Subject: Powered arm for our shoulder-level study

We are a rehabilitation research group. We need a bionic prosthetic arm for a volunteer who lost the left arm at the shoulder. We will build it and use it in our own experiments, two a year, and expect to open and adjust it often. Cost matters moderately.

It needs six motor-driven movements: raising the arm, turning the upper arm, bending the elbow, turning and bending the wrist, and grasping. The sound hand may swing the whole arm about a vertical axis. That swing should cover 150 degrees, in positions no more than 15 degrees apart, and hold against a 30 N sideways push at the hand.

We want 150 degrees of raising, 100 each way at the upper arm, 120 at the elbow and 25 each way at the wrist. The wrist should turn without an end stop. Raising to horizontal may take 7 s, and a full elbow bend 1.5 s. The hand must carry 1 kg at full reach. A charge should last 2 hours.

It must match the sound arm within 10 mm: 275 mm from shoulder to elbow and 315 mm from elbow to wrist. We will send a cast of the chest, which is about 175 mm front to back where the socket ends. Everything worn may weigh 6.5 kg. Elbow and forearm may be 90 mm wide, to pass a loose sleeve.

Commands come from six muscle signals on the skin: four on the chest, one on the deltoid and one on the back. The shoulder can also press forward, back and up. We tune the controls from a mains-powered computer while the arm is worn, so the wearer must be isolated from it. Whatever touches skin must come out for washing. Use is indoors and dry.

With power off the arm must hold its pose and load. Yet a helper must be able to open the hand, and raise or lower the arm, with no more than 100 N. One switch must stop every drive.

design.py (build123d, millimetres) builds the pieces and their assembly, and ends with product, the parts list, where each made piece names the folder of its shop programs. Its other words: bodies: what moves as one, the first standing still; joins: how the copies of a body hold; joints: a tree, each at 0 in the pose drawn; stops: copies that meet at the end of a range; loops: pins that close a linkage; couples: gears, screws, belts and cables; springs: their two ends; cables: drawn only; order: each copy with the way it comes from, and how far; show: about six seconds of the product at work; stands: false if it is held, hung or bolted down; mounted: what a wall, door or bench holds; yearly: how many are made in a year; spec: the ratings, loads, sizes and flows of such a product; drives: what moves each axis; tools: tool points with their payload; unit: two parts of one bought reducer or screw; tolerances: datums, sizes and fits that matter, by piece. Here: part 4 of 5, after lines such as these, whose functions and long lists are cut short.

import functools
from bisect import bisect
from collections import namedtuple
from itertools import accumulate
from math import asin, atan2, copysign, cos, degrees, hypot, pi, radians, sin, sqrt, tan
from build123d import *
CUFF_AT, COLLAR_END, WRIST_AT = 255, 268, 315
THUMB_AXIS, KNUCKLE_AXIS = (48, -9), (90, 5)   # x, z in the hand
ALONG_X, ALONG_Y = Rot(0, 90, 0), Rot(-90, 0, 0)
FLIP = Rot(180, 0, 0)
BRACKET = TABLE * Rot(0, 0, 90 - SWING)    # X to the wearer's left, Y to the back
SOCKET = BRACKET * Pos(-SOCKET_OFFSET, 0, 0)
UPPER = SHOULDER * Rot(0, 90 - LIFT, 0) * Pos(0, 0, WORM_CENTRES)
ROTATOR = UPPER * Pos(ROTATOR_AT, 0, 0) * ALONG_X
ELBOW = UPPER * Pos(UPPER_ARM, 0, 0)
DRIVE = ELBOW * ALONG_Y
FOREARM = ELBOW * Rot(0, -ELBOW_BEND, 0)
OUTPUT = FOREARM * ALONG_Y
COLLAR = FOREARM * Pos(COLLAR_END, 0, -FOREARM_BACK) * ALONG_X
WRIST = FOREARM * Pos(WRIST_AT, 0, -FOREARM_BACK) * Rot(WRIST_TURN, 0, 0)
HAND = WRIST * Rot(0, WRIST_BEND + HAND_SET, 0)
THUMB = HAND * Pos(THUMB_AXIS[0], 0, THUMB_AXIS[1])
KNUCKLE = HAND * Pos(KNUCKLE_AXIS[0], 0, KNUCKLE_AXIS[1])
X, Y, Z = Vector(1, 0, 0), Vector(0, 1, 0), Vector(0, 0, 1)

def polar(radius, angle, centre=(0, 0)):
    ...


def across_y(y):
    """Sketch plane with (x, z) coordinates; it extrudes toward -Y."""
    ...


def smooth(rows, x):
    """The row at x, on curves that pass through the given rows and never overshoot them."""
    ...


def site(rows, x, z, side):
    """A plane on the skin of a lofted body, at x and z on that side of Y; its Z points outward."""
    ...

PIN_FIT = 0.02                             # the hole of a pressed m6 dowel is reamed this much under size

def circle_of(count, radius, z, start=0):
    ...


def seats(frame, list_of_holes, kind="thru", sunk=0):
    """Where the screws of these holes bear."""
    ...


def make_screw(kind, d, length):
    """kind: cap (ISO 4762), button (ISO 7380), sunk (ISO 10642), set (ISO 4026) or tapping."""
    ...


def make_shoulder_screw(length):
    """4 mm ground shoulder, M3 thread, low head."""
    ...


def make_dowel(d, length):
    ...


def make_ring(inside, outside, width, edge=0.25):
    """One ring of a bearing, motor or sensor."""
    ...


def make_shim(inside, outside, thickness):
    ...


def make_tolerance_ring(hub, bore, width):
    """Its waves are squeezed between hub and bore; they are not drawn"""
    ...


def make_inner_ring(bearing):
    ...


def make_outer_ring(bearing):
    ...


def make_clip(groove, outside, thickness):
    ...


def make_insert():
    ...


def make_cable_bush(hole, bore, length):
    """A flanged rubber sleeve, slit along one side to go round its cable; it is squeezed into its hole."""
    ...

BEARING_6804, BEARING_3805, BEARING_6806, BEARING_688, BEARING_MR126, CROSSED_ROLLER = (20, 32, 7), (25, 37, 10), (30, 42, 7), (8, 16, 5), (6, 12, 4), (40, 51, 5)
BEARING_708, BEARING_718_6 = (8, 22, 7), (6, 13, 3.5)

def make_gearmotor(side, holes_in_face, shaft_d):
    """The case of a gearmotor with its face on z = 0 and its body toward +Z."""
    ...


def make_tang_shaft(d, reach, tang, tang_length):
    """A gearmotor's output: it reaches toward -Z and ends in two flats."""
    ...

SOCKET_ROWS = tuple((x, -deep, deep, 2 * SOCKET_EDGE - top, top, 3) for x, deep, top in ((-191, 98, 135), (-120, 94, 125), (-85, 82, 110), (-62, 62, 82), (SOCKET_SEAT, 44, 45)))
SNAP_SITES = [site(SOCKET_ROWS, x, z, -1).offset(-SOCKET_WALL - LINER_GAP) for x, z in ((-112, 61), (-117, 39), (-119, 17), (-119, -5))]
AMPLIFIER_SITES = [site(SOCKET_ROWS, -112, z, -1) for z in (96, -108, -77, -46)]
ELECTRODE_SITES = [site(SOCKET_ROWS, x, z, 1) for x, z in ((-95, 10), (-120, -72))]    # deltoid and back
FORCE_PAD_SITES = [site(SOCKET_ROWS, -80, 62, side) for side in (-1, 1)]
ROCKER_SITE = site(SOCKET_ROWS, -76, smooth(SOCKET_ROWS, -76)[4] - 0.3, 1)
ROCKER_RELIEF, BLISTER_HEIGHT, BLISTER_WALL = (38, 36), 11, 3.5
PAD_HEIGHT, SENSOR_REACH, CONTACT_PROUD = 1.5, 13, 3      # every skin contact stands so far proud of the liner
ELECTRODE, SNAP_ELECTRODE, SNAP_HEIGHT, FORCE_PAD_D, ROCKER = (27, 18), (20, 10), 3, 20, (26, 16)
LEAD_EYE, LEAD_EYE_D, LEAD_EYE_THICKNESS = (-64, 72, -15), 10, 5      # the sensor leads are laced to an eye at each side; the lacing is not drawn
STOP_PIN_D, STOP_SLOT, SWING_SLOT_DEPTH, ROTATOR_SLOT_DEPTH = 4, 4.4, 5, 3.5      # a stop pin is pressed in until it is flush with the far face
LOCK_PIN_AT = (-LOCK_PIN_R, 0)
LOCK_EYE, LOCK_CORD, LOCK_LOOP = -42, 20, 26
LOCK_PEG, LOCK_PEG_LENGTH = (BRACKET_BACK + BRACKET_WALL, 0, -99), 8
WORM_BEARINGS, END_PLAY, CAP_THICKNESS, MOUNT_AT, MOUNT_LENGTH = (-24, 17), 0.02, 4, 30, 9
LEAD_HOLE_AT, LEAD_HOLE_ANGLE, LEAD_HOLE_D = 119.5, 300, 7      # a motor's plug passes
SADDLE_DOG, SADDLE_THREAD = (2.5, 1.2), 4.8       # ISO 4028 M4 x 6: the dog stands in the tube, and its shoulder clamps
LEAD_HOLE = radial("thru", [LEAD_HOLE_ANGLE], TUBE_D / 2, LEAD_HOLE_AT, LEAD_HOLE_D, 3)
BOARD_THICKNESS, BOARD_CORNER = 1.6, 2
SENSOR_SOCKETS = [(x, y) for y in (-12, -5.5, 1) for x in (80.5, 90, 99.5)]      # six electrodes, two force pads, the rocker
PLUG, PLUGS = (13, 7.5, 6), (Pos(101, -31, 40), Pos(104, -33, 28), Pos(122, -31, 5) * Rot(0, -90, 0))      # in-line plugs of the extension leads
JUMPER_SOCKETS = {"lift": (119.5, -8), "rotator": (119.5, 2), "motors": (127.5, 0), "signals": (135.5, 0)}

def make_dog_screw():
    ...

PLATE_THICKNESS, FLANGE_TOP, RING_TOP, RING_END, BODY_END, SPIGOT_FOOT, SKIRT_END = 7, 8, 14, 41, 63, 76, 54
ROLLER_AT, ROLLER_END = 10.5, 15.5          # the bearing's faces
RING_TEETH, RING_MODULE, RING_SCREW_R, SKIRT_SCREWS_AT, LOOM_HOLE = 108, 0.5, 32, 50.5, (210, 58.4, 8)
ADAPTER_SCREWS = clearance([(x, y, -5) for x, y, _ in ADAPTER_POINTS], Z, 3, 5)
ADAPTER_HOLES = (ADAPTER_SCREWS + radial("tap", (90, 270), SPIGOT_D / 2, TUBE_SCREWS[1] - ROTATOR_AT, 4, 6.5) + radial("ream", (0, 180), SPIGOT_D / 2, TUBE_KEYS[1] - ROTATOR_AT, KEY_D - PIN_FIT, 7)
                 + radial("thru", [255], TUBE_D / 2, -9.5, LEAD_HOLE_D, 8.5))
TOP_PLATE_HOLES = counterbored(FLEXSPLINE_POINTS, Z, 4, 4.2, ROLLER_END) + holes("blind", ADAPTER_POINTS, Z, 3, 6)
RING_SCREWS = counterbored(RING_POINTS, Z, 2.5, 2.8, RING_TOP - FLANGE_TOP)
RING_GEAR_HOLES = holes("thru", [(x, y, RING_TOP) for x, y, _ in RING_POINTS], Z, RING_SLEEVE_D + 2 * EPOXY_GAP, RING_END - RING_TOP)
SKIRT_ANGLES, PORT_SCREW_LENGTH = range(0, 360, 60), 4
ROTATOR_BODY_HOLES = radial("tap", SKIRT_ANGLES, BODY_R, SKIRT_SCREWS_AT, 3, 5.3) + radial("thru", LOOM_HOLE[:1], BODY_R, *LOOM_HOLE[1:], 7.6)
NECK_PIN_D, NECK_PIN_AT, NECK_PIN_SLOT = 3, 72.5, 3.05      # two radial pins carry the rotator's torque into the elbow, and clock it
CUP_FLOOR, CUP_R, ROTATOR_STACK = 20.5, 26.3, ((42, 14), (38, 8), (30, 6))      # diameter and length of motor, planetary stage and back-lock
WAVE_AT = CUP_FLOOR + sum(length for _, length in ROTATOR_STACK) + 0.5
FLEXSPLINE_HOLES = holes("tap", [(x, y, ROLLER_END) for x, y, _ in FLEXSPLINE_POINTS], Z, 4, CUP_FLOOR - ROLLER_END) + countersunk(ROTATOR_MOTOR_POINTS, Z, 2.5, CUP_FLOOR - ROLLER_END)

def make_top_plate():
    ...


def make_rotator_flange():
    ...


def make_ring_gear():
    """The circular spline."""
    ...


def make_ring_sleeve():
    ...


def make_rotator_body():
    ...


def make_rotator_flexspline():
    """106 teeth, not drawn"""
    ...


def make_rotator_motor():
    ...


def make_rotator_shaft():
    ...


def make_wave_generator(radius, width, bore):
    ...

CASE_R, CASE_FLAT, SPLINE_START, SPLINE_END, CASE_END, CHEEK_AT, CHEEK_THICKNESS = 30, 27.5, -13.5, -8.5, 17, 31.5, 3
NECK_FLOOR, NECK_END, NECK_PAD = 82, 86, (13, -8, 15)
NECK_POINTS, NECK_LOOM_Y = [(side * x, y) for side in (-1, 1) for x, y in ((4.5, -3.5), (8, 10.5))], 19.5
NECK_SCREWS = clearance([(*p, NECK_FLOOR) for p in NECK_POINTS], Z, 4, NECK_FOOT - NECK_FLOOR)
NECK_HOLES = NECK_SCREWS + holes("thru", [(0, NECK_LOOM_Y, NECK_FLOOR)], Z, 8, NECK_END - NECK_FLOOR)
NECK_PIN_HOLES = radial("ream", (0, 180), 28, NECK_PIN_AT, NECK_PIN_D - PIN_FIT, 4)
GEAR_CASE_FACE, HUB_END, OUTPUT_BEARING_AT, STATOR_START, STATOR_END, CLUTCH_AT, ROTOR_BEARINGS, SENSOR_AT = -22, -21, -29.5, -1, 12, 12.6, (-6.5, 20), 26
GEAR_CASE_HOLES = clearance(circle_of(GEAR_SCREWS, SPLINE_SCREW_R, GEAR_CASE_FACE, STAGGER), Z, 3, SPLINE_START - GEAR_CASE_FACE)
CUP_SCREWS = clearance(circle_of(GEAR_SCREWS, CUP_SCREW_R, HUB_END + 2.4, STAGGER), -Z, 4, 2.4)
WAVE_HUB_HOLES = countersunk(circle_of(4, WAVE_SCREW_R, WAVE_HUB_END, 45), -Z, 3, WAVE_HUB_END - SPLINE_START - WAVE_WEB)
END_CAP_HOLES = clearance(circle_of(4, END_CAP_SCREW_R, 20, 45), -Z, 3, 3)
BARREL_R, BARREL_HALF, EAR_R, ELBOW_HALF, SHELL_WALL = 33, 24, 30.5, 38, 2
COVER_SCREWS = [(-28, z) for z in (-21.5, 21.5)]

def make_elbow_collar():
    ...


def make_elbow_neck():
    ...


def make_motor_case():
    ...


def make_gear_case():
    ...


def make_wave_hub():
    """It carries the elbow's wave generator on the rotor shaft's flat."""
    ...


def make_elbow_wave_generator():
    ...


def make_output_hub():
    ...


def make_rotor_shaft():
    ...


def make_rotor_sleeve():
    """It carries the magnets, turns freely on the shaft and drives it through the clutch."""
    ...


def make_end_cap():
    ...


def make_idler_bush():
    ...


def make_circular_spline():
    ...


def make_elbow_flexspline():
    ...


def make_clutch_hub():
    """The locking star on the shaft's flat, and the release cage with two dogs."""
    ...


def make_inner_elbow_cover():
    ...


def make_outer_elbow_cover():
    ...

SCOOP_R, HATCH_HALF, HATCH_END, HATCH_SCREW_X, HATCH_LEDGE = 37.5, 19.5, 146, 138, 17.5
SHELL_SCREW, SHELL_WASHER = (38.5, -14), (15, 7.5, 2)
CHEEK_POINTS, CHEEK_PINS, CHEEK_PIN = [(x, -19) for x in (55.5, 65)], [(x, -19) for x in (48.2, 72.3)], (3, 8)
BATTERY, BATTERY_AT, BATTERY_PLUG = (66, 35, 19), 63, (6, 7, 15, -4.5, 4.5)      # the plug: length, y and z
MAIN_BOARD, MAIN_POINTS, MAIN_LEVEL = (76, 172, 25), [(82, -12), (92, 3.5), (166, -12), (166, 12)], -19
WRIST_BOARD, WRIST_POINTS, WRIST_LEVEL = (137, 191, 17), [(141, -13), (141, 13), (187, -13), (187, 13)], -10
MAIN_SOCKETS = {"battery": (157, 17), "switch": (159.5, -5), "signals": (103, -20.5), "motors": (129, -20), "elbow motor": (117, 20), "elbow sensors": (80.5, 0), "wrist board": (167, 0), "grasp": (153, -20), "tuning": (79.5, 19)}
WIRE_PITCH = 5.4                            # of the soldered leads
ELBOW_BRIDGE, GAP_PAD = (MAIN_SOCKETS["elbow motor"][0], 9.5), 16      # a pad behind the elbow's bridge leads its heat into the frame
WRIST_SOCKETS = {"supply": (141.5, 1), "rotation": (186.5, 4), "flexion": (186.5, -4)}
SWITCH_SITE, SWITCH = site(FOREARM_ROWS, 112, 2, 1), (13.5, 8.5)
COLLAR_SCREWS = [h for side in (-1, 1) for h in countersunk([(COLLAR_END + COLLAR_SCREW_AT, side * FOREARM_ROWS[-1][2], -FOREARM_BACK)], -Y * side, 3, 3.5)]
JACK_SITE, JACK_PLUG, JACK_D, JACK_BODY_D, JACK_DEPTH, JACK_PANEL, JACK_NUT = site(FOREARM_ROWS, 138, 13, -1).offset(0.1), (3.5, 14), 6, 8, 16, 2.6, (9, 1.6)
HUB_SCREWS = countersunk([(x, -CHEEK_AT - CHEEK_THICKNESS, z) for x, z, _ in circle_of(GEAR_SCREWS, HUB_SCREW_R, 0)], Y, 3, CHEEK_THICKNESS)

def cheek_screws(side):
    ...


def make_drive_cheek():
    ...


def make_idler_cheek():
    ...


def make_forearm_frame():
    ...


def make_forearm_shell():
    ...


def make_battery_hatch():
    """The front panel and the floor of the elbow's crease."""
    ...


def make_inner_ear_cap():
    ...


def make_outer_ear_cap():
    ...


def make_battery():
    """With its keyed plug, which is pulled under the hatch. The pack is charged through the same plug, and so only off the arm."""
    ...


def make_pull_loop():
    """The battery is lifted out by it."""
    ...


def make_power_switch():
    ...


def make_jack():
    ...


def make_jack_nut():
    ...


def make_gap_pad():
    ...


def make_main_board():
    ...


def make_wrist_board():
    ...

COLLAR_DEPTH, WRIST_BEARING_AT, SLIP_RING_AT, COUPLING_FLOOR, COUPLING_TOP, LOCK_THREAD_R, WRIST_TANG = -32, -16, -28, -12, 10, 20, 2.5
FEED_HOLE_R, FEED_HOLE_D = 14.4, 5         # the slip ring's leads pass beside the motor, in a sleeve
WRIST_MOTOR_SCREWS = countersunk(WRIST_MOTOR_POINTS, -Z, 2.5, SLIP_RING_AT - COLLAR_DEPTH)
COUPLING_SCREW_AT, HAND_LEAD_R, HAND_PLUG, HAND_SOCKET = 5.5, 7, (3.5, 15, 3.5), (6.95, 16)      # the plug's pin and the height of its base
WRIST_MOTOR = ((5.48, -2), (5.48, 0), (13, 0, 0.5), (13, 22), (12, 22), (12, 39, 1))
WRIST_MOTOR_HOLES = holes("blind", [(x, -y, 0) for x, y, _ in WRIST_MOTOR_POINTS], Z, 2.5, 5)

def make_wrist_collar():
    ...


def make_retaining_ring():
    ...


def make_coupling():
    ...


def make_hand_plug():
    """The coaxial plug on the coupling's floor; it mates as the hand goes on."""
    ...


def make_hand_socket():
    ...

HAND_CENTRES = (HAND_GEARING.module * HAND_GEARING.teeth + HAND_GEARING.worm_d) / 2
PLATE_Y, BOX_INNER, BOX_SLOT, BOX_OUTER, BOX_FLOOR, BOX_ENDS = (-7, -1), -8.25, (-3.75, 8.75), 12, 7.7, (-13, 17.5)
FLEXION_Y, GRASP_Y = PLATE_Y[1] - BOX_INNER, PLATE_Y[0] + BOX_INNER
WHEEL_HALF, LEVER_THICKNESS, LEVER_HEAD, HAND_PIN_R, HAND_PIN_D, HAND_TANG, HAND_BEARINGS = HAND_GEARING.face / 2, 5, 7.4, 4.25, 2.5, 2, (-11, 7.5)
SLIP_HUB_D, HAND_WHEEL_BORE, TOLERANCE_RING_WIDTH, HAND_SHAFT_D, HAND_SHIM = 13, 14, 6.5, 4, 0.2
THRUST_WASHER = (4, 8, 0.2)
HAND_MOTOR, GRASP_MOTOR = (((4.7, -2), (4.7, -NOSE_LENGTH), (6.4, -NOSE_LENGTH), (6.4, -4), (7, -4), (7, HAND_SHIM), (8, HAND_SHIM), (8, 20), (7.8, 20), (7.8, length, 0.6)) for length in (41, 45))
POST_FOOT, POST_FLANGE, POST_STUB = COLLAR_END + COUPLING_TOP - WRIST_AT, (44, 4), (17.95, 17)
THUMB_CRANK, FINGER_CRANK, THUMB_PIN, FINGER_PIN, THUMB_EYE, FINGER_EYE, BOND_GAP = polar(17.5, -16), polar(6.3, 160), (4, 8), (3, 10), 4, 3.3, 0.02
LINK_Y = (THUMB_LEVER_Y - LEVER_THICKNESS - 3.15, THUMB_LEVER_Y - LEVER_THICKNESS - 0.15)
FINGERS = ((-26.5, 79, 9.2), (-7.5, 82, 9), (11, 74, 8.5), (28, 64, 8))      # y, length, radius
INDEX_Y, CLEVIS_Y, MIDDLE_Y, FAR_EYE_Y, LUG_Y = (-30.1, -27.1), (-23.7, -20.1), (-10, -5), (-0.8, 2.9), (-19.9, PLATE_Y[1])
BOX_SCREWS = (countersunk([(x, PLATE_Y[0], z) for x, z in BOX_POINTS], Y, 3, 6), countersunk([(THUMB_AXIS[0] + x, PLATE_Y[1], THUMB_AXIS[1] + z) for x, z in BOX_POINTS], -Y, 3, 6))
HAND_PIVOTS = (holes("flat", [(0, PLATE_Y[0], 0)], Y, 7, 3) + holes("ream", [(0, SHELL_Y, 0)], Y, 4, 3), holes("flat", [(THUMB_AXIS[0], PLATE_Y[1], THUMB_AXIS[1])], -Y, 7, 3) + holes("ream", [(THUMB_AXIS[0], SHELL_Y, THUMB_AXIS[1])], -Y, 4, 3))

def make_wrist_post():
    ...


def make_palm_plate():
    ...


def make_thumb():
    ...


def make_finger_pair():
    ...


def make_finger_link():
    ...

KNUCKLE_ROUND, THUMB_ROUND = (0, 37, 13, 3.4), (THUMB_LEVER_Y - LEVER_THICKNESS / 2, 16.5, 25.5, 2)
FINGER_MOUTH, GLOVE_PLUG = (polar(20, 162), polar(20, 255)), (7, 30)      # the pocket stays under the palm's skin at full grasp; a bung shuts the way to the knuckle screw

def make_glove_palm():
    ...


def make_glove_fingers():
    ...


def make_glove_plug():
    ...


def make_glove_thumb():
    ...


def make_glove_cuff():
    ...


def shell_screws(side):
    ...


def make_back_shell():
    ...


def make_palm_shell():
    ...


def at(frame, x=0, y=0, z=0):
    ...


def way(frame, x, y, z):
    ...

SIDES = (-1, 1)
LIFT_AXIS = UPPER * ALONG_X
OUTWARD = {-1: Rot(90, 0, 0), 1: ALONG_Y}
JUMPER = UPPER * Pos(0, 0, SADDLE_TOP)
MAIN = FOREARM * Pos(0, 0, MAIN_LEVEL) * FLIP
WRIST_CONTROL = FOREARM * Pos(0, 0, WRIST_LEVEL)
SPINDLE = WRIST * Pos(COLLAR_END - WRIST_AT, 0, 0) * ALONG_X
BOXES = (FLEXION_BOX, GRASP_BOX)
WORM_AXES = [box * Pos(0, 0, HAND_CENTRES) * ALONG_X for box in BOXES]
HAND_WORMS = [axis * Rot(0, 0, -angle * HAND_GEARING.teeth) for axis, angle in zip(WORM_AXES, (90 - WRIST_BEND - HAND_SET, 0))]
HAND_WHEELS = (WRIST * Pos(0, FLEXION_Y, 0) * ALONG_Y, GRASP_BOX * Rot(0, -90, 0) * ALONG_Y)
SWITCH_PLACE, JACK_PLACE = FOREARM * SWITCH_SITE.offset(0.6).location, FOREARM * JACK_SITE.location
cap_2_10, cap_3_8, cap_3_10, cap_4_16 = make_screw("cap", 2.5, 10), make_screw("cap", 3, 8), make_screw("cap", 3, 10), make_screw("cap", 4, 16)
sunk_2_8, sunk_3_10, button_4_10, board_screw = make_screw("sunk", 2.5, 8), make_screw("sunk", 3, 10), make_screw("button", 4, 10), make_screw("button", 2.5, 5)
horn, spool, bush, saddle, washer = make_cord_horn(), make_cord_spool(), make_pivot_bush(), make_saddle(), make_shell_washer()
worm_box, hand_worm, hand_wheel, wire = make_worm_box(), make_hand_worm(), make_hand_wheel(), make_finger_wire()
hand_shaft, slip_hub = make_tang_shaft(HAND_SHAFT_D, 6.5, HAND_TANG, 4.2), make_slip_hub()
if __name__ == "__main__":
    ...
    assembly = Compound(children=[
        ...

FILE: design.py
        *[p * cap_3_10 for p in seats(ROTATOR, ADAPTER_SCREWS)],  # Adapter screw
        ROTATOR * make_top_plate(),  # Rotator top plate-1
        ROTATOR * Pos(0, 0, ROLLER_AT) * make_inner_ring(CROSSED_ROLLER),  # Rotator bearing inner-1
        ROTATOR * Pos(0, 0, ROLLER_AT) * make_outer_ring(CROSSED_ROLLER),  # Rotator bearing outer-1
        ROTATOR * make_rotator_flexspline(),  # Rotator flexspline-1
        *[p * cap_4_16 for p in seats(ROTATOR, TOP_PLATE_HOLES)],  # Rotator flexspline screw
        ROTATOR * make_rotator_motor(),  # Rotator motor-1
        *[p * sunk_2_8 for p in seats(ROTATOR, FLEXSPLINE_HOLES)],  # Rotator motor screw
        ROTATOR * make_rotator_shaft(),  # Rotator motor shaft-1
        ROTATOR * Pos(0, 0, WAVE_AT) * make_wave_generator(CUP_R - 0.75, SKIRT_END - WAVE_AT, 6 - PIN_FIT),  # Rotator wave generator-1
        ROTATOR * make_rotator_flange(),  # Rotator flange-1
        ROTATOR * Pos(RING_SCREW_R, 0, RING_TOP - 10) * make_dowel(STOP_PIN_D, 10),  # Rotator stop pin-1
        ROTATOR * make_ring_gear(),  # Ring gear-1
        *[ROTATOR * Pos(hole.at) * make_ring_sleeve() for hole in RING_GEAR_HOLES],  # Ring gear sleeve
        *[p * make_screw("cap", 2.5, 35) for p in seats(ROTATOR, RING_SCREWS)],  # Ring gear screw
        ROTATOR * make_rotator_body(),  # Rotator body-1
        *[p * make_screw("set", 3, PORT_SCREW_LENGTH) for p in seats(ROTATOR, ROTATOR_BODY_HOLES, "tap")],  # Body set screw
        *[p * make_cable_bush(LEAD_HOLE_D, 2.8, 6.5) for p in seats(LIFT_AXIS, LEAD_HOLE) + seats(ROTATOR, ADAPTER_HOLES[-1:])],  # Lead grommet
        ROTATOR * Pos(0, 0, -4) * FLIP * make_cable_bush(9, 6.5, 17),  # Rotator grommet-1
        seats(ROTATOR, ROTATOR_BODY_HOLES)[0] * make_cable_bush(8, 6.8, 7.5),  # Loom grommet-1
        seats(ROTATOR, NECK_HOLES)[-1] * make_cable_bush(8, 6.8, 4.2),  # Neck grommet-1
        ROTATOR * make_elbow_collar(),  # Elbow collar-1
        ROTATOR * make_elbow_neck(),  # Elbow neck-1
        *[p * make_dowel(NECK_PIN_D, 6) for p in seats(ROTATOR, NECK_PIN_HOLES, "ream", 3.4)],  # Neck pin
        *[p * cap_4_16 for p in seats(ROTATOR, NECK_SCREWS)],  # Neck screw
        DRIVE * make_motor_case(),  # Elbow motor case-1
        DRIVE * Pos(0, 0, STATOR_START) * make_ring(22, 38, STATOR_END - STATOR_START),  # Elbow stator-1
        DRIVE * Pos(0, 0, STATOR_START + 2.5) * make_ring(14, 21.2, 8),  # Elbow rotor-1
        DRIVE * make_rotor_sleeve(),  # Rotor sleeve-1
        DRIVE * make_rotor_shaft(),  # Rotor shaft-1
        DRIVE * Pos(0, 0, ROTOR_BEARINGS[0]) * make_outer_ring(BEARING_688),  # Rotor front bearing outer-1
        DRIVE * Pos(0, 0, ROTOR_BEARINGS[0]) * make_inner_ring(BEARING_688),  # Rotor front bearing inner-1
        DRIVE * Pos(0, 0, ROTOR_BEARINGS[1]) * make_outer_ring(BEARING_MR126),  # Rotor rear bearing outer-1
        DRIVE * Pos(0, 0, ROTOR_BEARINGS[1]) * make_inner_ring(BEARING_MR126),  # Rotor rear bearing inner-1
        DRIVE * Pos(0, 0, CLUTCH_AT) * make_ring(16.1, 22, 7),  # Clutch ring-1
        DRIVE * make_clutch_hub(),  # Clutch hub-1
        DRIVE * make_end_cap(),  # Elbow end cap-1
        *[p * make_screw("button", 3, 8) for p in seats(DRIVE, END_CAP_HOLES)],  # End cap screw
        DRIVE * Pos(0, 0, SPLINE_START) * make_elbow_wave_generator(),  # Elbow wave generator-1
        DRIVE * make_wave_hub(),  # Wave hub-1
        *[p * make_screw("sunk", 3, 6) for p in seats(DRIVE, WAVE_HUB_HOLES)],  # Wave hub screw
        DRIVE * make_circular_spline(),  # Elbow circular spline-1
        OUTPUT * make_elbow_flexspline(),  # Elbow flexspline-1
        *[p * make_screw("cap", 4, 10) for p in seats(OUTPUT, CUP_SCREWS)],  # Elbow flexspline screw
        DRIVE * make_gear_case(),  # Elbow gear case-1
        *[p * make_screw("button", 3, 20) for p in seats(DRIVE, GEAR_CASE_HOLES)],  # Gear case screw
        DRIVE * Pos(0, 0, OUTPUT_BEARING_AT) * make_outer_ring(BEARING_6806),  # Output bearing outer-1
        DRIVE * Pos(0, 0, OUTPUT_BEARING_AT) * make_inner_ring(BEARING_6806),  # Output bearing inner-1
        OUTPUT * make_output_hub(),  # Output hub-1
        DRIVE * Pos(0, 0, SENSOR_AT) * make_ring(17.1, 23, 4.5),  # Elbow potentiometer-1
        DRIVE * Pos(0, 0, SENSOR_AT + 0.3) * make_ring(14.8, 17, 4.2),  # Elbow potentiometer rotor-1
        DRIVE * make_idler_bush(),  # Idler bush-1
        ELBOW * make_inner_elbow_cover(),  # Inner elbow cover-1
        ELBOW * make_outer_elbow_cover(),  # Outer elbow cover-1
        *[ELBOW * Pos(x, 8, z) * ALONG_Y * make_screw("tapping", 2.9, 16) for x, z in COVER_SCREWS],  # Elbow cover screw
        FOREARM * make_drive_cheek(),  # Drive cheek-1
        FOREARM * make_idler_cheek(),  # Idler cheek-1
        *[p * sunk_3_10 for p in seats(FOREARM, HUB_SCREWS)],  # Hub screw
        FOREARM * make_forearm_frame(),  # Forearm frame-1
        *[p * make_screw("sunk", 4, 12) for side in SIDES for p in seats(FOREARM, cheek_screws(side))],  # Cheek screw
        *[FOREARM * Pos(x, side * (CHEEK_AT + CHEEK_THICKNESS), z) * OUTWARD[-side] * make_dowel(*CHEEK_PIN) for side in SIDES for x, z in CHEEK_PINS],  # Cheek dowel
        MAIN * Pos(*ELBOW_BRIDGE) * make_gap_pad(),  # Thermal pad-1
        MAIN * make_main_board(),  # Main board-1
        *[MAIN * Pos(*p, BOARD_THICKNESS) * board_screw for p in MAIN_POINTS],  # Main board screw
        WRIST_CONTROL * make_wrist_board(),  # Wrist board-1
        *[WRIST_CONTROL * Pos(*p, BOARD_THICKNESS) * board_screw for p in WRIST_POINTS],  # Wrist board screw
        FOREARM * make_forearm_shell(),  # Forearm shell-1
        *[FOREARM * across_y(side * (ELBOW_HALF - SHELL_WASHER[2] / 2)).location * washer for side in SIDES],  # Shell washer
        *[FOREARM * Pos(SHELL_SCREW[0], side * ELBOW_HALF, SHELL_SCREW[1]) * OUTWARD[side] * make_screw("button", 3, 8) for side in SIDES],  # Shell screw
        FOREARM * make_inner_ear_cap(),  # Inner elbow cap-1
        FOREARM * make_outer_ear_cap(),  # Outer elbow cap-1
        FOREARM * make_battery(),  # Battery pack-1
        FOREARM * make_pull_loop(),  # Pull loop-1
        FOREARM * make_battery_hatch(),  # Battery hatch-1
        FOREARM * Pos(HATCH_SCREW_X, 0, HATCH_LEDGE) * make_insert(),  # Hatch insert-1
        FOREARM * Pos(HATCH_SCREW_X, 0, HATCH_LEDGE + 3.5) * cap_3_8,  # Hatch screw-1
        SWITCH_PLACE * make_power_switch(),  # Power switch-1
        JACK_PLACE * make_jack(),  # Tuning jack-1
        JACK_PLACE * make_jack_nut(),  # Tuning jack nut-1
        COLLAR * make_wrist_collar(),  # Wrist collar-1
        *[p * make_screw("sunk", 3, 6) for p in seats(FOREARM, COLLAR_SCREWS)],  # Wrist collar screw
        COLLAR * Pos(0, 0, COLLAR_DEPTH) * FLIP * make_gearmotor(WRIST_MOTOR, WRIST_MOTOR_HOLES, 5),  # Wrist gearmotor-1
        SPINDLE * Pos(0, 0, COLLAR_DEPTH) * FLIP * make_tang_shaft(5, 8.8, WRIST_TANG, 5.2),  # Wrist gearmotor shaft-1
        *[p * sunk_2_8 for p in seats(COLLAR, WRIST_MOTOR_SCREWS)],  # Wrist motor screw
        COLLAR * Pos(-FEED_HOLE_R, 0, COLLAR_DEPTH + 0.1) * make_ring(3.5, FEED_HOLE_D + 0.2, 3.8),  # Collar grommet-1
        COLLAR * Pos(0, 0, SLIP_RING_AT) * make_ring(20.1, 34, 8),  # Slip ring stator-1
        SPINDLE * Pos(0, 0, SLIP_RING_AT + 0.3) * make_ring(10, 20, 8),  # Slip ring rotor-1
        COLLAR * Pos(0, 0, WRIST_BEARING_AT) * make_outer_ring(BEARING_3805),  # Wrist bearing outer-1
        SPINDLE * Pos(0, 0, WRIST_BEARING_AT) * make_inner_ring(BEARING_3805),  # Wrist bearing inner-1
        SPINDLE * Pos(0, 0, WRIST_BEARING_AT - 1.25) * make_clip(23.9, 28.5, 1.2),  # Coupling circlip-1
        COLLAR * make_retaining_ring(),  # Wrist retaining ring-1
        SPINDLE * make_coupling(),  # Wrist coupling-1
        *[SPINDLE * Pos(0, side * (POST_STUB[0] / 2 + SADDLE_THREAD), COUPLING_SCREW_AT) * OUTWARD[side] * make_dog_screw() for side in SIDES],  # Coupling set screw
        SPINDLE * Pos(0, 0, COUPLING_FLOOR) * make_hand_plug(),  # Hand plug-1
        SPINDLE * Pos(0, 0, COUPLING_TOP - POST_STUB[1]) * make_hand_socket(),  # Hand socket-1
        WRIST * make_wrist_post(),  # Wrist post-1
        *[p * hand_wheel for p in HAND_WHEELS],  # Hand worm wheel

        *[p * slip_hub for p in HAND_WHEELS],  # Slip hub
        *[p * make_tolerance_ring(SLIP_HUB_D, HAND_WHEEL_BORE, TOLERANCE_RING_WIDTH) for p in HAND_WHEELS],  # Tolerance ring
        *[p * Pos(x, y, z) * make_dowel(HAND_PIN_D, 12) for p in HAND_WHEELS for x, y, z in circle_of(2, HAND_PIN_R, -WHEEL_HALF)],  # Hand wheel dowel
        HAND * make_palm_plate(),  # Palm plate-1
        *[p * worm_box for p in BOXES],  # Worm box
        *[p * Pos(0, y, 0) * OUTWARD[-side] * make_shim(*THRUST_WASHER) for p in BOXES for side, y in zip(SIDES, BOX_SLOT)],  # Hand thrust washer
        *[p * sunk_3_10 for screws in BOX_SCREWS for p in seats(HAND, screws)],  # Worm box screw
        *[p * make_shoulder_screw(20) for pivot in HAND_PIVOTS for p in seats(HAND, pivot, "ream")],  # Hand pivot screw
        *[p * hand_worm for p in HAND_WORMS],  # Hand worm
        *[p * Pos(0, 0, z) * make_outer_ring(BEARING_718_6) for p in WORM_AXES for z in HAND_BEARINGS],  # Hand bearing outer
        *[p * Pos(0, 0, z) * make_inner_ring(BEARING_718_6) for p in WORM_AXES for z in HAND_BEARINGS],  # Hand bearing inner
        *[p * Pos(0, 0, BOX_ENDS[1]) * make_shim(14.1, 16, HAND_SHIM) for p in WORM_AXES],  # Hand shim
        WORM_AXES[0] * Pos(0, 0, BOX_ENDS[1]) * make_gearmotor(HAND_MOTOR, [], HAND_SHAFT_D),  # Hand gearmotor-1
        HAND_WORMS[0] * Pos(0, 0, BOX_ENDS[1]) * hand_shaft,  # Hand gearmotor shaft-1
        WORM_AXES[1] * Pos(0, 0, BOX_ENDS[1]) * make_gearmotor(GRASP_MOTOR, [], HAND_SHAFT_D),  # Grasp gearmotor-1
        HAND_WORMS[1] * Pos(0, 0, BOX_ENDS[1]) * hand_shaft,  # Grasp gearmotor shaft-1
        THUMB * make_thumb(),  # Thumb-1
        KNUCKLE * make_finger_pair(),  # Finger pair-1
        *[KNUCKLE * Pos(0, y, 0) * wire for y, _, _ in FINGERS[2:]],  # Finger wire
        KNUCKLE * Pos(0, FAR_EYE_Y[1], 0) * ALONG_Y * make_shoulder_screw(30),  # Knuckle screw-1
        HAND * make_finger_link(),  # Finger link-1
        THUMB * Pos(THUMB_CRANK[0], LINK_Y[0], THUMB_CRANK[1]) * ALONG_Y * make_dowel(*THUMB_PIN),  # Thumb crank pin-1
        KNUCKLE * Pos(FINGER_CRANK[0], INDEX_Y[0], FINGER_CRANK[1]) * ALONG_Y * make_dowel(*FINGER_PIN),  # Finger crank pin-1
        HAND * make_back_shell(),  # Hand back shell-1
        HAND * make_palm_shell(),  # Hand palm shell-1
        *[p * make_screw("cap", 2.5, 8) for side in (1, -1) for p in seats(HAND, shell_screws(side))],  # Hand shell screw
        WRIST * make_glove_cuff(),  # Glove cuff-1
        HAND * make_glove_palm(),  # Glove palm-1
        KNUCKLE * make_glove_fingers(),  # Glove fingers-1
        KNUCKLE * Pos(0, KNUCKLE_ROUND[1] - GLOVE_PLUG[1], 0) * ALONG_Y * make_glove_plug(),  # Glove bung-1
        THUMB * make_glove_thumb(),  # Glove thumb-1
    ])


# ---------------------------------------------------------------- cables
def run(body, frame, *points):
    return [(body, at(frame, *point)) for point in points]


def cable(d, colour, *runs, aside=0):
    bodies, points = zip(*((body, point + way(UPPER, *X) * aside) for one in runs for body, point in one))
    chords = [(b - a).normalized() for a, b in zip(points, points[1:])]
    ways = [chords[0], *((a + b).normalized() for a, b in zip(chords, chords[1:])), chords[-1]]
    return {"d": d, "finish": f"{colour} plastic", "through": [list(stop) for stop in zip(bodies, points, ways)]}


def into(body, frame, place, series, side=0):
    """The last two points of a lead that is plugged into a socket on that board."""
    mouth = BOARD_THICKNESS + SOCKET_HEIGHT[series]
    return run(body, frame, *((place[0] + side, place[1], mouth + up) for up in (1.5, 0)))


def on_arm(*points):
    return run("upper arm", UPPER, *points)


def in_forearm(*points):
    return run("forearm", FOREARM, *points)


def at_plug(k, side):
    """The two points of a lead at that end of an in-line plug, in the order of its X."""
    return run("upper arm", UPPER * PLUGS[k], *sorted((side * (PLUG[0] / 2 + out), 0, 0) for out in (0, 1.5)))


def over_socket(k, side, lane):
    """From the rim of a sensor, along the socket's skin, and through the eye beside the bracket."""
    place, toward, rim = SENSOR_RIMS[k]
    eye = Vector(LEAD_EYE[0], side * (LEAD_EYE[1] + 2.4 * (lane % 2 - 0.5)), LEAD_EYE[2] - 2.4 * (lane // 2 - 1))
    start = place.origin + place.z_dir * 1.2 + toward * rim
    stops = [start + (eye - X * 18 - start) * share for share in ((0.4, 0.72) if (eye - start).length > 50 else ())]
    skin = [site(SOCKET_ROWS, p.X, min(p.Z, smooth(SOCKET_ROWS, p.X)[4] - 3), side).offset(8 + 1.2 * lane).origin for p in stops]
    return run("socket", SOCKET, start, start + toward * 5 + place.z_dir, *skin, eye - X * 5 + Y * side * 0.6, eye + X * 5)


def snap_lead(electrode, amplifier, slack):
    """From a snap electrode, over the frame, into the near end of its amplifier."""
    rim = ELECTRODE[0] / 2 + 3
    return cable(1.6, GREY, run("socket", SOCKET * electrode.location, (0, 0, SNAP_HEIGHT), (-1, 0, SNAP_HEIGHT + 4)), run("socket", SOCKET, *(site(SOCKET_ROWS, x, z, -1).offset(5).origin for x, z in slack)),
                 run("socket", SOCKET * amplifier.offset(PAD_HEIGHT).location, (-rim - 4, 0, 3), (-rim, 0, 3)))


def round_elbow(radius, y, leave):
    """A turn about the idler journal, out through the gap in the cap at that angle of the forearm. It lies close at full bend, and swells to the cap's wall as the arm straightens."""
    turn, (x0, z0), (x1, z1) = [polar(radius, angle) for angle in (225, 270, 315, 360)], polar(radius, leave - 55), polar(30, leave)
    return run("elbow housing", ELBOW, *((x, y, z) for x, z in turn)) + in_forearm((x0, y, z0), (x1, max(y, ELBOW_WAY), z1))


def loom(d, colour, socket, series, side, radius, y, leave, tail):
    """From the jumper board, in a slack loop over the rotator, through the elbow to the main board."""
    x, (angle, level, _) = JUMPER_SOCKETS[socket][0], LOOM_HOLE
    return cable(d, colour, into("upper arm", JUMPER, JUMPER_SOCKETS[socket], series)[::-1], on_arm((x + 11, 0, 44 - 2 * side), (163, 2, 46 - 1.8 * side), (183, 6, 59 - 1.8 * side)),
                 run("elbow housing", UPPER, (195 + 2 * side, 7, 75), LOOM_TOP.origin + X * 2 * side, (205 + 2 * side, -21, 82), (210 + 1.9 * side, -27, 57)),
                 run("elbow housing", ROTATOR, *((*polar(r, angle + degrees((1.65 * side - 0.12) / r)), level) for r in (42, 35, 28)), (-9 + 1.9 * side, -3, 63), (1.9 * side, 16, 73),
                     *((1.63 * side - 0.12, NECK_LOOM_Y, z) for z in (NECK_FLOOR - 1, NECK_END + 1))),
                 run("elbow housing", ELBOW, (-21, y - 2.5, -2 - side)), round_elbow(radius, y, leave), in_forearm(*tail), into("forearm", MAIN, MAIN_SOCKETS[socket], series))


def hand_lead(side, *tail):
    """From the slip ring to the coaxial plug, and from the hand's socket on through the wrist post."""
    end = COUPLING_TOP - POST_STUB[1] + HAND_SOCKET[1]
    return (cable(1.1, "red", run("wrist", SPINDLE, *((-HAND_LEAD_R, 0.6 * side, z) for z in (SLIP_RING_AT + 8.3, COUPLING_FLOOR)))),
            cable(1.1, "red", run("wrist", SPINDLE, (0, 0.6 * side, end), (0, 0.6 * side, end + 6)), run("hand", HAND, *tail)))


def slip_ring_feed(side):
    return run("forearm", COLLAR, *((-FEED_HOLE_R, 0.85 * side, z) for z in (COLLAR_DEPTH - 6, COLLAR_DEPTH, SLIP_RING_AT)))


PINK, MAROON, GREY, IVORY = "#c39a96", "#6b2f2a", "#bdb8b2", "#e8e2d6"
SOCKET_HEIGHT = {"SH": 6.3, "PH": 8, "XH": 9.8, "soldered": 0}      # with the plug on
LOOM_TOP = Plane((201, -5, 89), z_dir=(1, -3, 0.6))      # the two looms are laced together along their loop
LOOM_TIES = [Plane((183, 6, 59), z_dir=(3, 0.5, 3)), Plane((195, 7, 75), z_dir=(1, -0.6, 1.6)), LOOM_TOP, Plane((205, -21, 82), z_dir=(1, -2.7, -3.2)), Plane((210, -27, 57), z_dir=(1, 0, -6))]
ELBOW_WAY, BATTERY_END = 26.5, BATTERY_AT + BATTERY[0]
SENSOR_RIMS = [*((s.offset(PAD_HEIGHT), s.x_dir, ELECTRODE[0] / 2 + 3) for s in AMPLIFIER_SITES + ELECTRODE_SITES),
               *((s.offset(PAD_HEIGHT), (s.x_dir - s.y_dir * s.y_dir.Z).normalized(), FORCE_PAD_D / 2 + 3) for s in FORCE_PAD_SITES), (ROCKER_SITE.offset(BLISTER_HEIGHT), ROCKER_SITE.y_dir, ROCKER[1] / 2 + 3)]
SNAP_LEADS = (((-127, 72), (-137, 87)), ((-132, 31), (-144, 0), (-146, -50), (-143, -96)), ((-131, 7), (-139, -25), (-140, -65)), ((-128, -15), (-136, -35)))      # x, z of their slack
LEAD_SLEEVE = ((48, -38, -14), (64, -38, -24), (80, -38, -34))      # a black shrink sleeve covers a splice in one lead
SENSOR_LOOPS = (        # each sensor's side of the socket, its lead's colour, and the slack that lies round the upper arm
    (-1, PINK, ((18, -72, -80), (32, -50, -11), (55, -50, 8), (76, -48, 24), (84, -44, 43), (68, -36, 54), (43, -22, 68), (50, -10, 64), (72, -10, 54))),
    (-1, MAROON, ((26, -76, -88), (33, -53, -14), (56, -53, 5), (79, -49, 20), (80, -38, 40), (62, -26, 44), (54, -14, 53), (63, -8, 61), (79, -10, 55))),
    (-1, GREY, ((12, -76, -80), (30, -56, -16), (43, -51, -33), (56, -49, -50), (72, -47, -53), (91, -45, -37), (114, -43, -17), (124, -41, 9), (119, -36, 38), (106, -20, 47))),
    (-1, MAROON, ((24, -82, -102), (26, -60, -24), (36, -44, -12), *LEAD_SLEEVE, (91, -50, -26), (83, -50, 6), (88, -40, 36), (84, -20, 50))),
    (1, PINK, ((-30, 52, -40), (-14, 46, 8), (4, 26, 34), (30, 8, 40), (52, -2, 62), (76, -3, 62))),
    (1, IVORY, ((-20, 56, -46), (14, 52, -4), (40, 24, 36), (60, 2, 56), (84, -4, 55))),
    (-1, IVORY, ((22, -54, -42), (38, -56, -62), (56, -54, -64), (58, -50, -38), (58, -46, -9), (72, -45, 11), (82, -39, 31))),
    (1, MAROON, ((-24, 60, -50), (22, 54, -12), (50, 30, 30), (66, 10, 52), (82, 3, 48))),
)
SENSOR_PLUGS = [into("upper arm", JUMPER, place, "PH") for place in SENSOR_SOCKETS]

# Rails: VM 11.1 V, 12 A, from the battery through a 15 A fuse and a MOSFET; 3.3 V, 0.1 A, from a regulator on each controller.
# The power switch is also the stop. It carries only the 4 mA that hold the MOSFET on, with no firmware between: opened, or with a lead broken, it cuts every drive in 20 ms.
# The six current limits add up to 2.1 + 2.1 + 4.5 + 0.87 + 0.87 + 0.95 = 11.4 A, so only a short circuit blows the fuse.
# The battery's leads are soldered into the main board and end in the pack's keyed plug; the switch's plug into the board. No charger is ever joined to the arm.
# The tuning jack goes by one double-insulated lead to two 5 kV optocouplers, whose far side the computer's adapter feeds: 8 mm of bare board part it from all that reaches the wearer.
# Each brushed motor has a DRV8251A, which limits its current and reports it to the controller; a stall at a stop, or on what the hand holds, ends the move.
# Lift (2.1 A) and rotator (2.1 A): on the main board, by the motor loom, the jumper board and a lead each. The worm holds the lift, the back-lock the rotator.
# Elbow motor: DRV8311 on the main board, by the phase lead; the controller reads two phase currents from it, and keeps them to 4.5 A.
# Its Hall sensors and the potentiometer go to the controller by a lead each. The clutch needs no supply.
# Grasp (0.87 A): on the main board; flexion (0.87 A): on the wrist board; both by a pair through the slip ring and the hand's plug.
# Wrist rotation (0.95 A, pulsed down to 7.2 V): on the wrist board, which takes VM, the two pad signals and an enable from the main board.
# The three leads to the wrist drive plug into the boards, and have the slack to let it out of the shell.
# Six amplifiers, two force pads and the rocker: 3.3 V and controller inputs, by a lead each, the jumper board and the signal loom.
# Each chest electrode has a screened pair to its amplifier. Those on deltoid and back snap into theirs, and their middle contacts are the reference of all six.
# Every input is pulled down on the board that reads it, so a broken or unplugged lead reads as rest; so is every input of a bridge, which keeps it off while a controller is in reset.
CABLES = [
    *[cable(2, colour, over_socket(k, side, sum(other[0] == side for other in SENSOR_LOOPS[:k])), on_arm(*slack), at_plug(0, -1) if k == 6 else SENSOR_PLUGS[k]) for k, (side, colour, slack) in enumerate(SENSOR_LOOPS)],
    *[cable(1.2, colour, over_socket(8, 1, 3), on_arm((-16, 62, -54), (34, 56, -26), (66, 44, 18), (84, 20, 44)), SENSOR_PLUGS[8], aside=aside) for colour, aside in ((MAROON, -1.5), ("black", 0), (IVORY, 1.5))],
    cable(2, IVORY, at_plug(0, 1), on_arm((119, -25, 45), (113, -11, 53), (92, -3, 46)), SENSOR_PLUGS[6]),
    cable(1.9, "black", on_arm((MOUNT_AT + MOUNT_LENGTH + 76, 1, 0.5), (118, -1.5, -1)), run("upper arm", LIFT_AXIS, *((*polar(r, LEAD_HOLE_ANGLE), LEAD_HOLE_AT) for r in (9, 14, 19))), on_arm((121, -25, -12), (122, -30.5, -7)), at_plug(2, -1)),
    cable(1.9, IVORY, at_plug(2, 1), on_arm((121, -27, 30), (120, -17, 40)), into("upper arm", JUMPER, JUMPER_SOCKETS["lift"], "XH")),
    cable(1.9, "#8c1f1a", run("upper arm", ROTATOR, (0, 0, CUP_FLOOR), (*polar(-0.5, 255), -2), *((*polar(r, 255), -9.5) for r in (8, 13, 19))), on_arm((146, -28, 2), (142, -36, -4), (131, -39, -6), (112, -42, 2), (92, -44, 10), (85, -39, 21)), at_plug(1, -1)),
    cable(1.9, GREY, at_plug(1, 1), on_arm((123, -30, 32), (127, -19, 44), (121, -4, 44)), into("upper arm", JUMPER, JUMPER_SOCKETS["rotator"], "XH")),
    loom(3.5, GREY, "signals", "PH", 1, 13.8, 28, -16, ((37.5, 26.5, -16), (41, 23.5, -25), (50, 19.5, -32), (66, 17, -35), (92, 18, -38))),
    loom(3, GREY, "motors", "XH", -1, 13.4, 24.7, -23, ((34, 23, -18), (38.5, 18.5, -27), (48, 15, -33.5), (70, 12, -37), (100, 12, -40), (120, 17, -38))),
    *[cable(1.3, "white", run("elbow housing", UPPER * tie.location, *((*polar(4.3, 60 * k), 0.45 * k) for k in range(-9, 10)))) for tie in LOOM_TIES],
    cable(7, "black", on_arm(*LEAD_SLEEVE)),
    cable(2.6, "black", run("elbow housing", DRIVE, (-17, -2, STATOR_END), (-17.2, 0.5, 18.5)), round_elbow(16.3, 21.8, -30), in_forearm((33, 22, -21.5), (41, 11, -28.5), (52, 3, -34), (75, -4, -37), (106, -12, -38.5)), into("forearm", MAIN, MAIN_SOCKETS["elbow motor"], "XH")),
    cable(1.8, GREY, run("elbow housing", DRIVE, (-16.5, -5, STATOR_END), (-16.8, -4.5, 18.5), (-17.5, 1, 23.3)), round_elbow(17, 23.8, -36), in_forearm((30, 19, -26), (42, 6, -30), (73, 2, -34)), into("forearm", MAIN, (80.5, -1), "PH")),
    cable(1.4, IVORY, run("elbow housing", ELBOW, (-11.5, 29.5, 0), (-13.3, 30.2, -2)), round_elbow(12.8, 30.3, -10), in_forearm((37, 28, -9), (42, 10, -20), (54, 0, -28), (72, -3, -34)), into("forearm", MAIN, (80.5, 4), "PH")),
    cable(2, GREY, run("forearm", JACK_PLACE, (JACK_BODY_D / 2, 0, 2.6 - JACK_DEPTH), (JACK_BODY_D / 2 + 2, 0, 2.6 - JACK_DEPTH)),
          in_forearm((146, -21, 2), (140, -27, 2), (124, -30, -3), (100, -29, -15), (88, -27.5, -24), (82.5, -22.5, -30)), into("forearm", MAIN, MAIN_SOCKETS["tuning"], "SH")),
    *[cable(1.9, colour, in_forearm(*((BATTERY_END + 2.5, y, side / 2 - 1) for y in (BATTERY_PLUG[1], -3, -12, -19.5)), (138 + side / 2, -26, side / 2 - 5.5), (145 + side / 2, -27.5, -16), (146 + side / 2, -24, -26), (151 + side, -18.5, -30.5)), into("forearm", MAIN, MAIN_SOCKETS["battery"], "soldered", side))
      for side, colour in ((-WIRE_PITCH / 2, "red"), (WIRE_PITCH / 2, "black"))],
    *[cable(1.2, "red", run("forearm", SWITCH_PLACE, (SWITCH[0] / 2, 2 * side, -6.5), (SWITCH[0] / 2 + 3, 2 * side, -6.5)), in_forearm((134 + side, 28, -12), (140 + side, 26, -27), (146 + side, 13, -36), (156 + side, 5 - side, -35)),
            into("forearm", MAIN, (MAIN_SOCKETS["switch"][0], MAIN_SOCKETS["switch"][1] + side), "PH")) for side in SIDES],
    cable(2.2, GREY, into("forearm", MAIN, MAIN_SOCKETS["wrist board"], "XH")[::-1], in_forearm((168, -7.5, -34.5), (174, -19, -27), (177, -25.5, -13), (168, -19, 3), (152, -7, 7.5)), into("forearm", WRIST_CONTROL, WRIST_SOCKETS["supply"], "XH")),
    cable(1.6, "red", into("forearm", WRIST_CONTROL, WRIST_SOCKETS["rotation"], "PH")[::-1],
          in_forearm((191, 6, 4), (201, 13, 3), (222, 16, 0), (230, 18.5, -8), (222, 16, -17), (202, 13, -24), (188, 11, -27), (183, 3, -23.5), (190, 0, -18.7), (COLLAR_END + COLLAR_DEPTH - 39, 0, -18.3))),
    cable(1.6, "red", into("forearm", WRIST_CONTROL, WRIST_SOCKETS["flexion"], "PH")[::-1],
          in_forearm((191, -5, 4.5), (202, -13, 2), (222, -16.5, -3), (230, -16, -13), (220, -15, -21), (205, -19, -17), (199, -22.5, -5), (204, -15, 9), (222, -3, 10)), slip_ring_feed(-1)),
    cable(1.6, "red", into("forearm", MAIN, MAIN_SOCKETS["grasp"], "PH")[::-1],
          in_forearm((159, 17, -34), (176, 9, -33.5), (198, -5, -31), (216, -9, -28.5), (224, 0, -30), (213, 10, -29), (204, 21, -17), (203, 22.5, -2), (212, 13, 10), (224, 4, 9.5)), slip_ring_feed(1)),
    *hand_lead(1, (-16, 0, -12), (-10, -9, -17), (0, -9, -21), (6, 3, -20), (20, 5, -11), (40, 11, 0), (62, 12, 4), (66, 9, 11), (61, 7.25, 15), (BOX_ENDS[1] + HAND_MOTOR[-1][1], FLEXION_Y, HAND_CENTRES)),
    *hand_lead(-1, (-19, -4, -12), (-22, -9, -3), (-19.5, GRASP_Y + 4, 3), (THUMB_AXIS[0] - BOX_ENDS[1] - GRASP_MOTOR[-1][1], GRASP_Y + 4, THUMB_AXIS[1] + HAND_CENTRES - 2)),
    *[snap_lead(*lead) for lead in zip(SNAP_SITES, AMPLIFIER_SITES, SNAP_LEADS)],
    cable(1.2, "white", run("lock pin", BRACKET * Pos(*LOCK_PIN_AT, LOCK_EYE), (0, 1.5, 0), (0, -2, 0), (0, -5.5, -4.5), (0, -2, -12), (0, 0, -LOCK_CORD))),
    cable(3, "white", run("lock pin", BRACKET * Pos(*LOCK_PIN_AT, LOCK_EYE - LOCK_CORD), (0, -0.5, 0), *((0, *polar(9.5, a, (0, 9.5 - LOCK_LOOP))) for a in range(180, 361, 45)), (0, 0.5, 0))),
]

# ---------------------------------------------------------------- product
def each(name, first, last=None):
    return [f"{name}-{k}" for k in (range(first, last + 1) if last else range(1, first + 1))]


def ones(*names):
    return [f"{name}-1" for name in names]


def rings(name, k=1):
    return [f"{name} outer-{k}", f"{name} inner-{k}"]


def made(folder, material, finish, **more):
    return {"folder": folder, "material": material, "finish": finish, **more}


def unit(name, finish, grams, **more):
    return {"bought": name, "finish": finish, "grams": grams, **more}


def standard(name, finish="stainless steel"):
    return {"bought": name, "finish": finish}


def bearing(name, bought, grams=None):
    return {f"{name} {ring}": unit(bought, "steel", grams * share, material="bearing steel 100Cr6") if grams else standard(bought, "steel") for ring, share in (("outer", 0.6), ("inner", 0.4))}


def shoulder_screw(length, grams):
    return unit(f"precision shoulder screw 4 x {length}, M3", "stainless steel", grams, material="stainless steel 420", threads=[{"male": True, "d": 3, "pitch": 0.5, "from": [0, 0, -length], "to": [0, 0, -length - 3]}])


def hardened_pin(d, length):
    return unit(f"hardened dowel pin ISO 8734 {d} m6 x {length}", "steel", round(0.0062 * d * d * length, 1), material="bearing steel 100Cr6")


def fine_thread(male, radius, z0, z1, pitch=1):
    return [{"male": male, "d": 2 * radius, "pitch": pitch, "from": [0, 0, z0], "to": [0, 0, z1]}]


def put(copies, frame=None, side=None, travel=30, **more):
    """One step of the assembly: the copies come from that side of the frame."""
    return {"put": [copies] if isinstance(copies, str) else copies, **({"from": way(frame, *side), "travel": travel} if frame else {}), **more}


def group(name, steps, frame, side, travel):
    return [{"group": name, "steps": steps}, put("@" + name, frame, side, travel)]


def hinge(name, on, moves, frame, axis, limits=None, drawn=0, **more):
    return {"name": name, "type": "hinge", "on": on, "moves": moves, "at": at(frame), "axis": way(frame, *axis), **({"range": [v - drawn for v in limits]} if limits else {}), **more}


def pose(seconds, lock=0, swing=0, lift=0, rotator=0, elbow=0, turn=0, flexion=0, grasp=0):
    return {"move": {"lock": lock, "swing": swing, "lift": lift, "rotator": rotator, "elbow": elbow, "wrist rotation": turn, "wrist flexion": flexion, "grasp": grasp}, "seconds": seconds}


def worm_box_steps(k, motor):
    axis = WORM_AXES[k - 1]
    return [put(f"Worm box-{k}"), put(each("Hand thrust washer", 2 * k - 1, 2 * k), HAND, -Z, 12),
            *group(f"hand worm {k}", [put(f"Hand worm-{k}"), put(rings("Hand bearing", 2 * k - 1), axis, -Z, 8), put(rings("Hand bearing", 2 * k), axis, Z, 8)], axis, Z, 35),
            put(f"Hand shim-{k}", axis, Z, 10), put(ones(motor, f"{motor} shaft"), axis, Z, 14)]


def hand_wheel_steps(k, start, side):
    """The wheel comes from that start in the hand, the dowels from that side of the wheel."""
    wheel = HAND_WHEELS[k - 1]
    return [*group(f"slip clutch {k}", [put(f"Hand worm wheel-{k}"), put(f"Tolerance ring-{k}", wheel, -Z, 10), put(f"Slip hub-{k}", wheel, -Z, 10)], HAND, start, 25), put(each("Hand wheel dowel", 2 * k - 1, 2 * k), wheel, side, 25)]


ALUMINIUM, STRONG_ALUMINIUM, STAINLESS, BRONZE, GEAR_STEEL = "aluminium 6061-T6", "aluminium 7075-T6", "stainless steel 303", "phosphor bronze", "case-hardening steel 16MnCr5"
BRIGHT, BLACK, BEIGE, SKIN, DARK_STEEL = "aluminium", "#1c1c1e anodised aluminium", "#e0bf94 paint", "#d6ac82 rubber", "blackened steel"
LIFT_DRIVE = "brushed DC motor 26 mm, 12 V 20 W, 27 mNm at 8000 rpm, with planetary gearhead 103:1"
ROTATOR_DRIVE = "flat brushed DC motor 42 x 14, 12 V 12 W, 30 mNm at 3600 rpm, with planetary stage 7:1 and roller back-lock, 42 x 28 in all"      # the older elbow's drive holds its load unpowered
ROTATOR_GEAR = "strain wave gear of an older elbow, 53 mm, 106 teeth, 54:1"
ELBOW_MOTOR = "frameless brushless motor 38 x 13, 12 V 30 W, 0.14 N m, with Hall sensors"
ELBOW_GEAR = "strain wave gear set CSD-17-100, 100:1"
ELBOW_CLUTCH = "reverse-locking roller clutch 22 x 7, 0.5 N m"
ELBOW_SENSOR = "hollow-shaft potentiometer 10k, 23 x 4.5"
WRIST_DRIVE = "wrist rotator motor with reducer 26 x 39, 7.2 V, 13.5 rpm, 1 A stalled"
SLIP_RING = "through-bore slip ring, 4 ways of 2 A, 34 x 10 x 8"
HAND_DRIVE = "brushed DC motor 16 x 21, 12 V 4 W, 4.8 mNm at 8000 rpm, with planetary gearhead 66:1 and M14 x 1 nose"
GRASP_DRIVE = "brushed DC motor 16 x 25, 12 V 5.5 W, 5.4 mNm at 9800 rpm, with planetary gearhead 128:1 and M14 x 1 nose"
DOG_SCREW = unit("set screw ISO 4028 M4 x 6, dog point", DARK_STEEL, 0.4, material="alloy steel 42CrMo4", threads=[{"male": True, "d": 4, "pitch": 0.7, "from": [0, 0, 0], "to": [0, 0, -SADDLE_THREAD]}])

# Machine screws, set screws and the noses of the hand's motors go in with medium thread lock, all but the hatch screw
PIECES = {
    "Socket frame": made("socket_frame", "PA12", "#e6e2d8 plastic"),
    "Liner": made("liner", "silicone", "#cdbfa8 rubber"),
    "Snap electrode": unit("pair of stainless dome electrodes on a carrier, with snap clip", "white plastic", 3),
    "Three-contact electrode": unit("three stainless dome electrodes on a carrier, with snap studs", "white plastic", 4),
    "Remote amplifier": unit("myoelectrode amplifier for remote electrodes, cased, 3.3 V", "#d9c9a3 plastic", 8),
    "Electrode amplifier": unit("myoelectrode amplifier, cased, with three snap sockets, 3.3 V", "#d9c9a3 plastic", 10),
    "Force pad": unit("force-sensing resistor 20 mm on its carrier", "dark grey plastic", 5),
    "Rocker switch": unit("rocker switch, momentary, centre off, 3.3 V signal", "dark grey plastic", 10),
    "Chest strap": made("chest_strap", "fabric", "white fabric"),
    "Cross strap": made("cross_strap", "fabric", "white fabric"),
    "Buckle": unit("side-release buckle with ladder lock, a clip for 38 mm webbing, screw-on", "white plastic", 16),
    "Strap screw": standard("TAPPING 4.2x16"),
    "Strap clamp": made("strap_clamp", ALUMINIUM, BRIGHT),
    "Strap clamp screw": standard("TAPPING 4.2x19"),
    "Backing plate": made("backing_plate", "stainless steel 304", "stainless steel"),
    "Shoulder bracket": made("shoulder_bracket", ALUMINIUM, BRIGHT),
    "Bracket bolt": standard("ISO10642 M5x30"),
    "Bracket nut": standard("ISO7040 M5"),
    "Lock cord peg": shoulder_screw(LOCK_PEG_LENGTH, 1.5),
    "Lock ring": made("lock_ring", STRONG_ALUMINIUM, "#c9a53f anodised aluminium"),
    "Lock ring screw": standard("ISO4762 M4x16"),
    "Swing stop pin": hardened_pin(STOP_PIN_D, 14),
    "Swing friction ring": standard("ORING 22x3.5", "black rubber"),
    "Lock pin": made("lock_pin", "alloy steel 42CrMo4", DARK_STEEL),
    "Lock spring": made("lock_spring", "stainless steel 304", "stainless steel"),
    **bearing("Swing bearing", "BEARING 6804"),
    "Swing bearing spacer": made("bearing_spacer", STAINLESS, "stainless steel"),
    "Swing table": made("swing_table", STRONG_ALUMINIUM, BRIGHT),
    "Spindle cap": made("spindle_cap", STAINLESS, "stainless steel"),
    "Spindle screw": standard("ISO4762 M5x12"),
    "Wheel post": made("wheel_post", STRONG_ALUMINIUM, BRIGHT),
    "Post screw": standard("ISO4762 M4x14"),
    "Shoulder worm wheel": unit("throated worm wheel, module 1.5, 30 teeth, for an 18 mm worm, bronze CuSn12Ni, bore 28", "bronze", 109, material=BRONZE),
    "Shoulder tolerance ring": unit("torque-limiting tolerance ring 26 x 28 x 11, slips at 20 N m", "stainless steel", 3, material="stainless spring steel 301"),
    "Shoulder slip hub": made("lift_hub", STAINLESS, "stainless steel"),
    "Wheel spacer": made("wheel_spacer", "acetal (POM)", "white plastic"),
    "Wheel guard": made("wheel_guard", "PA12", "#e6e2d8 plastic"),
    "Guard screw": standard("ISO7380 M3x6"),
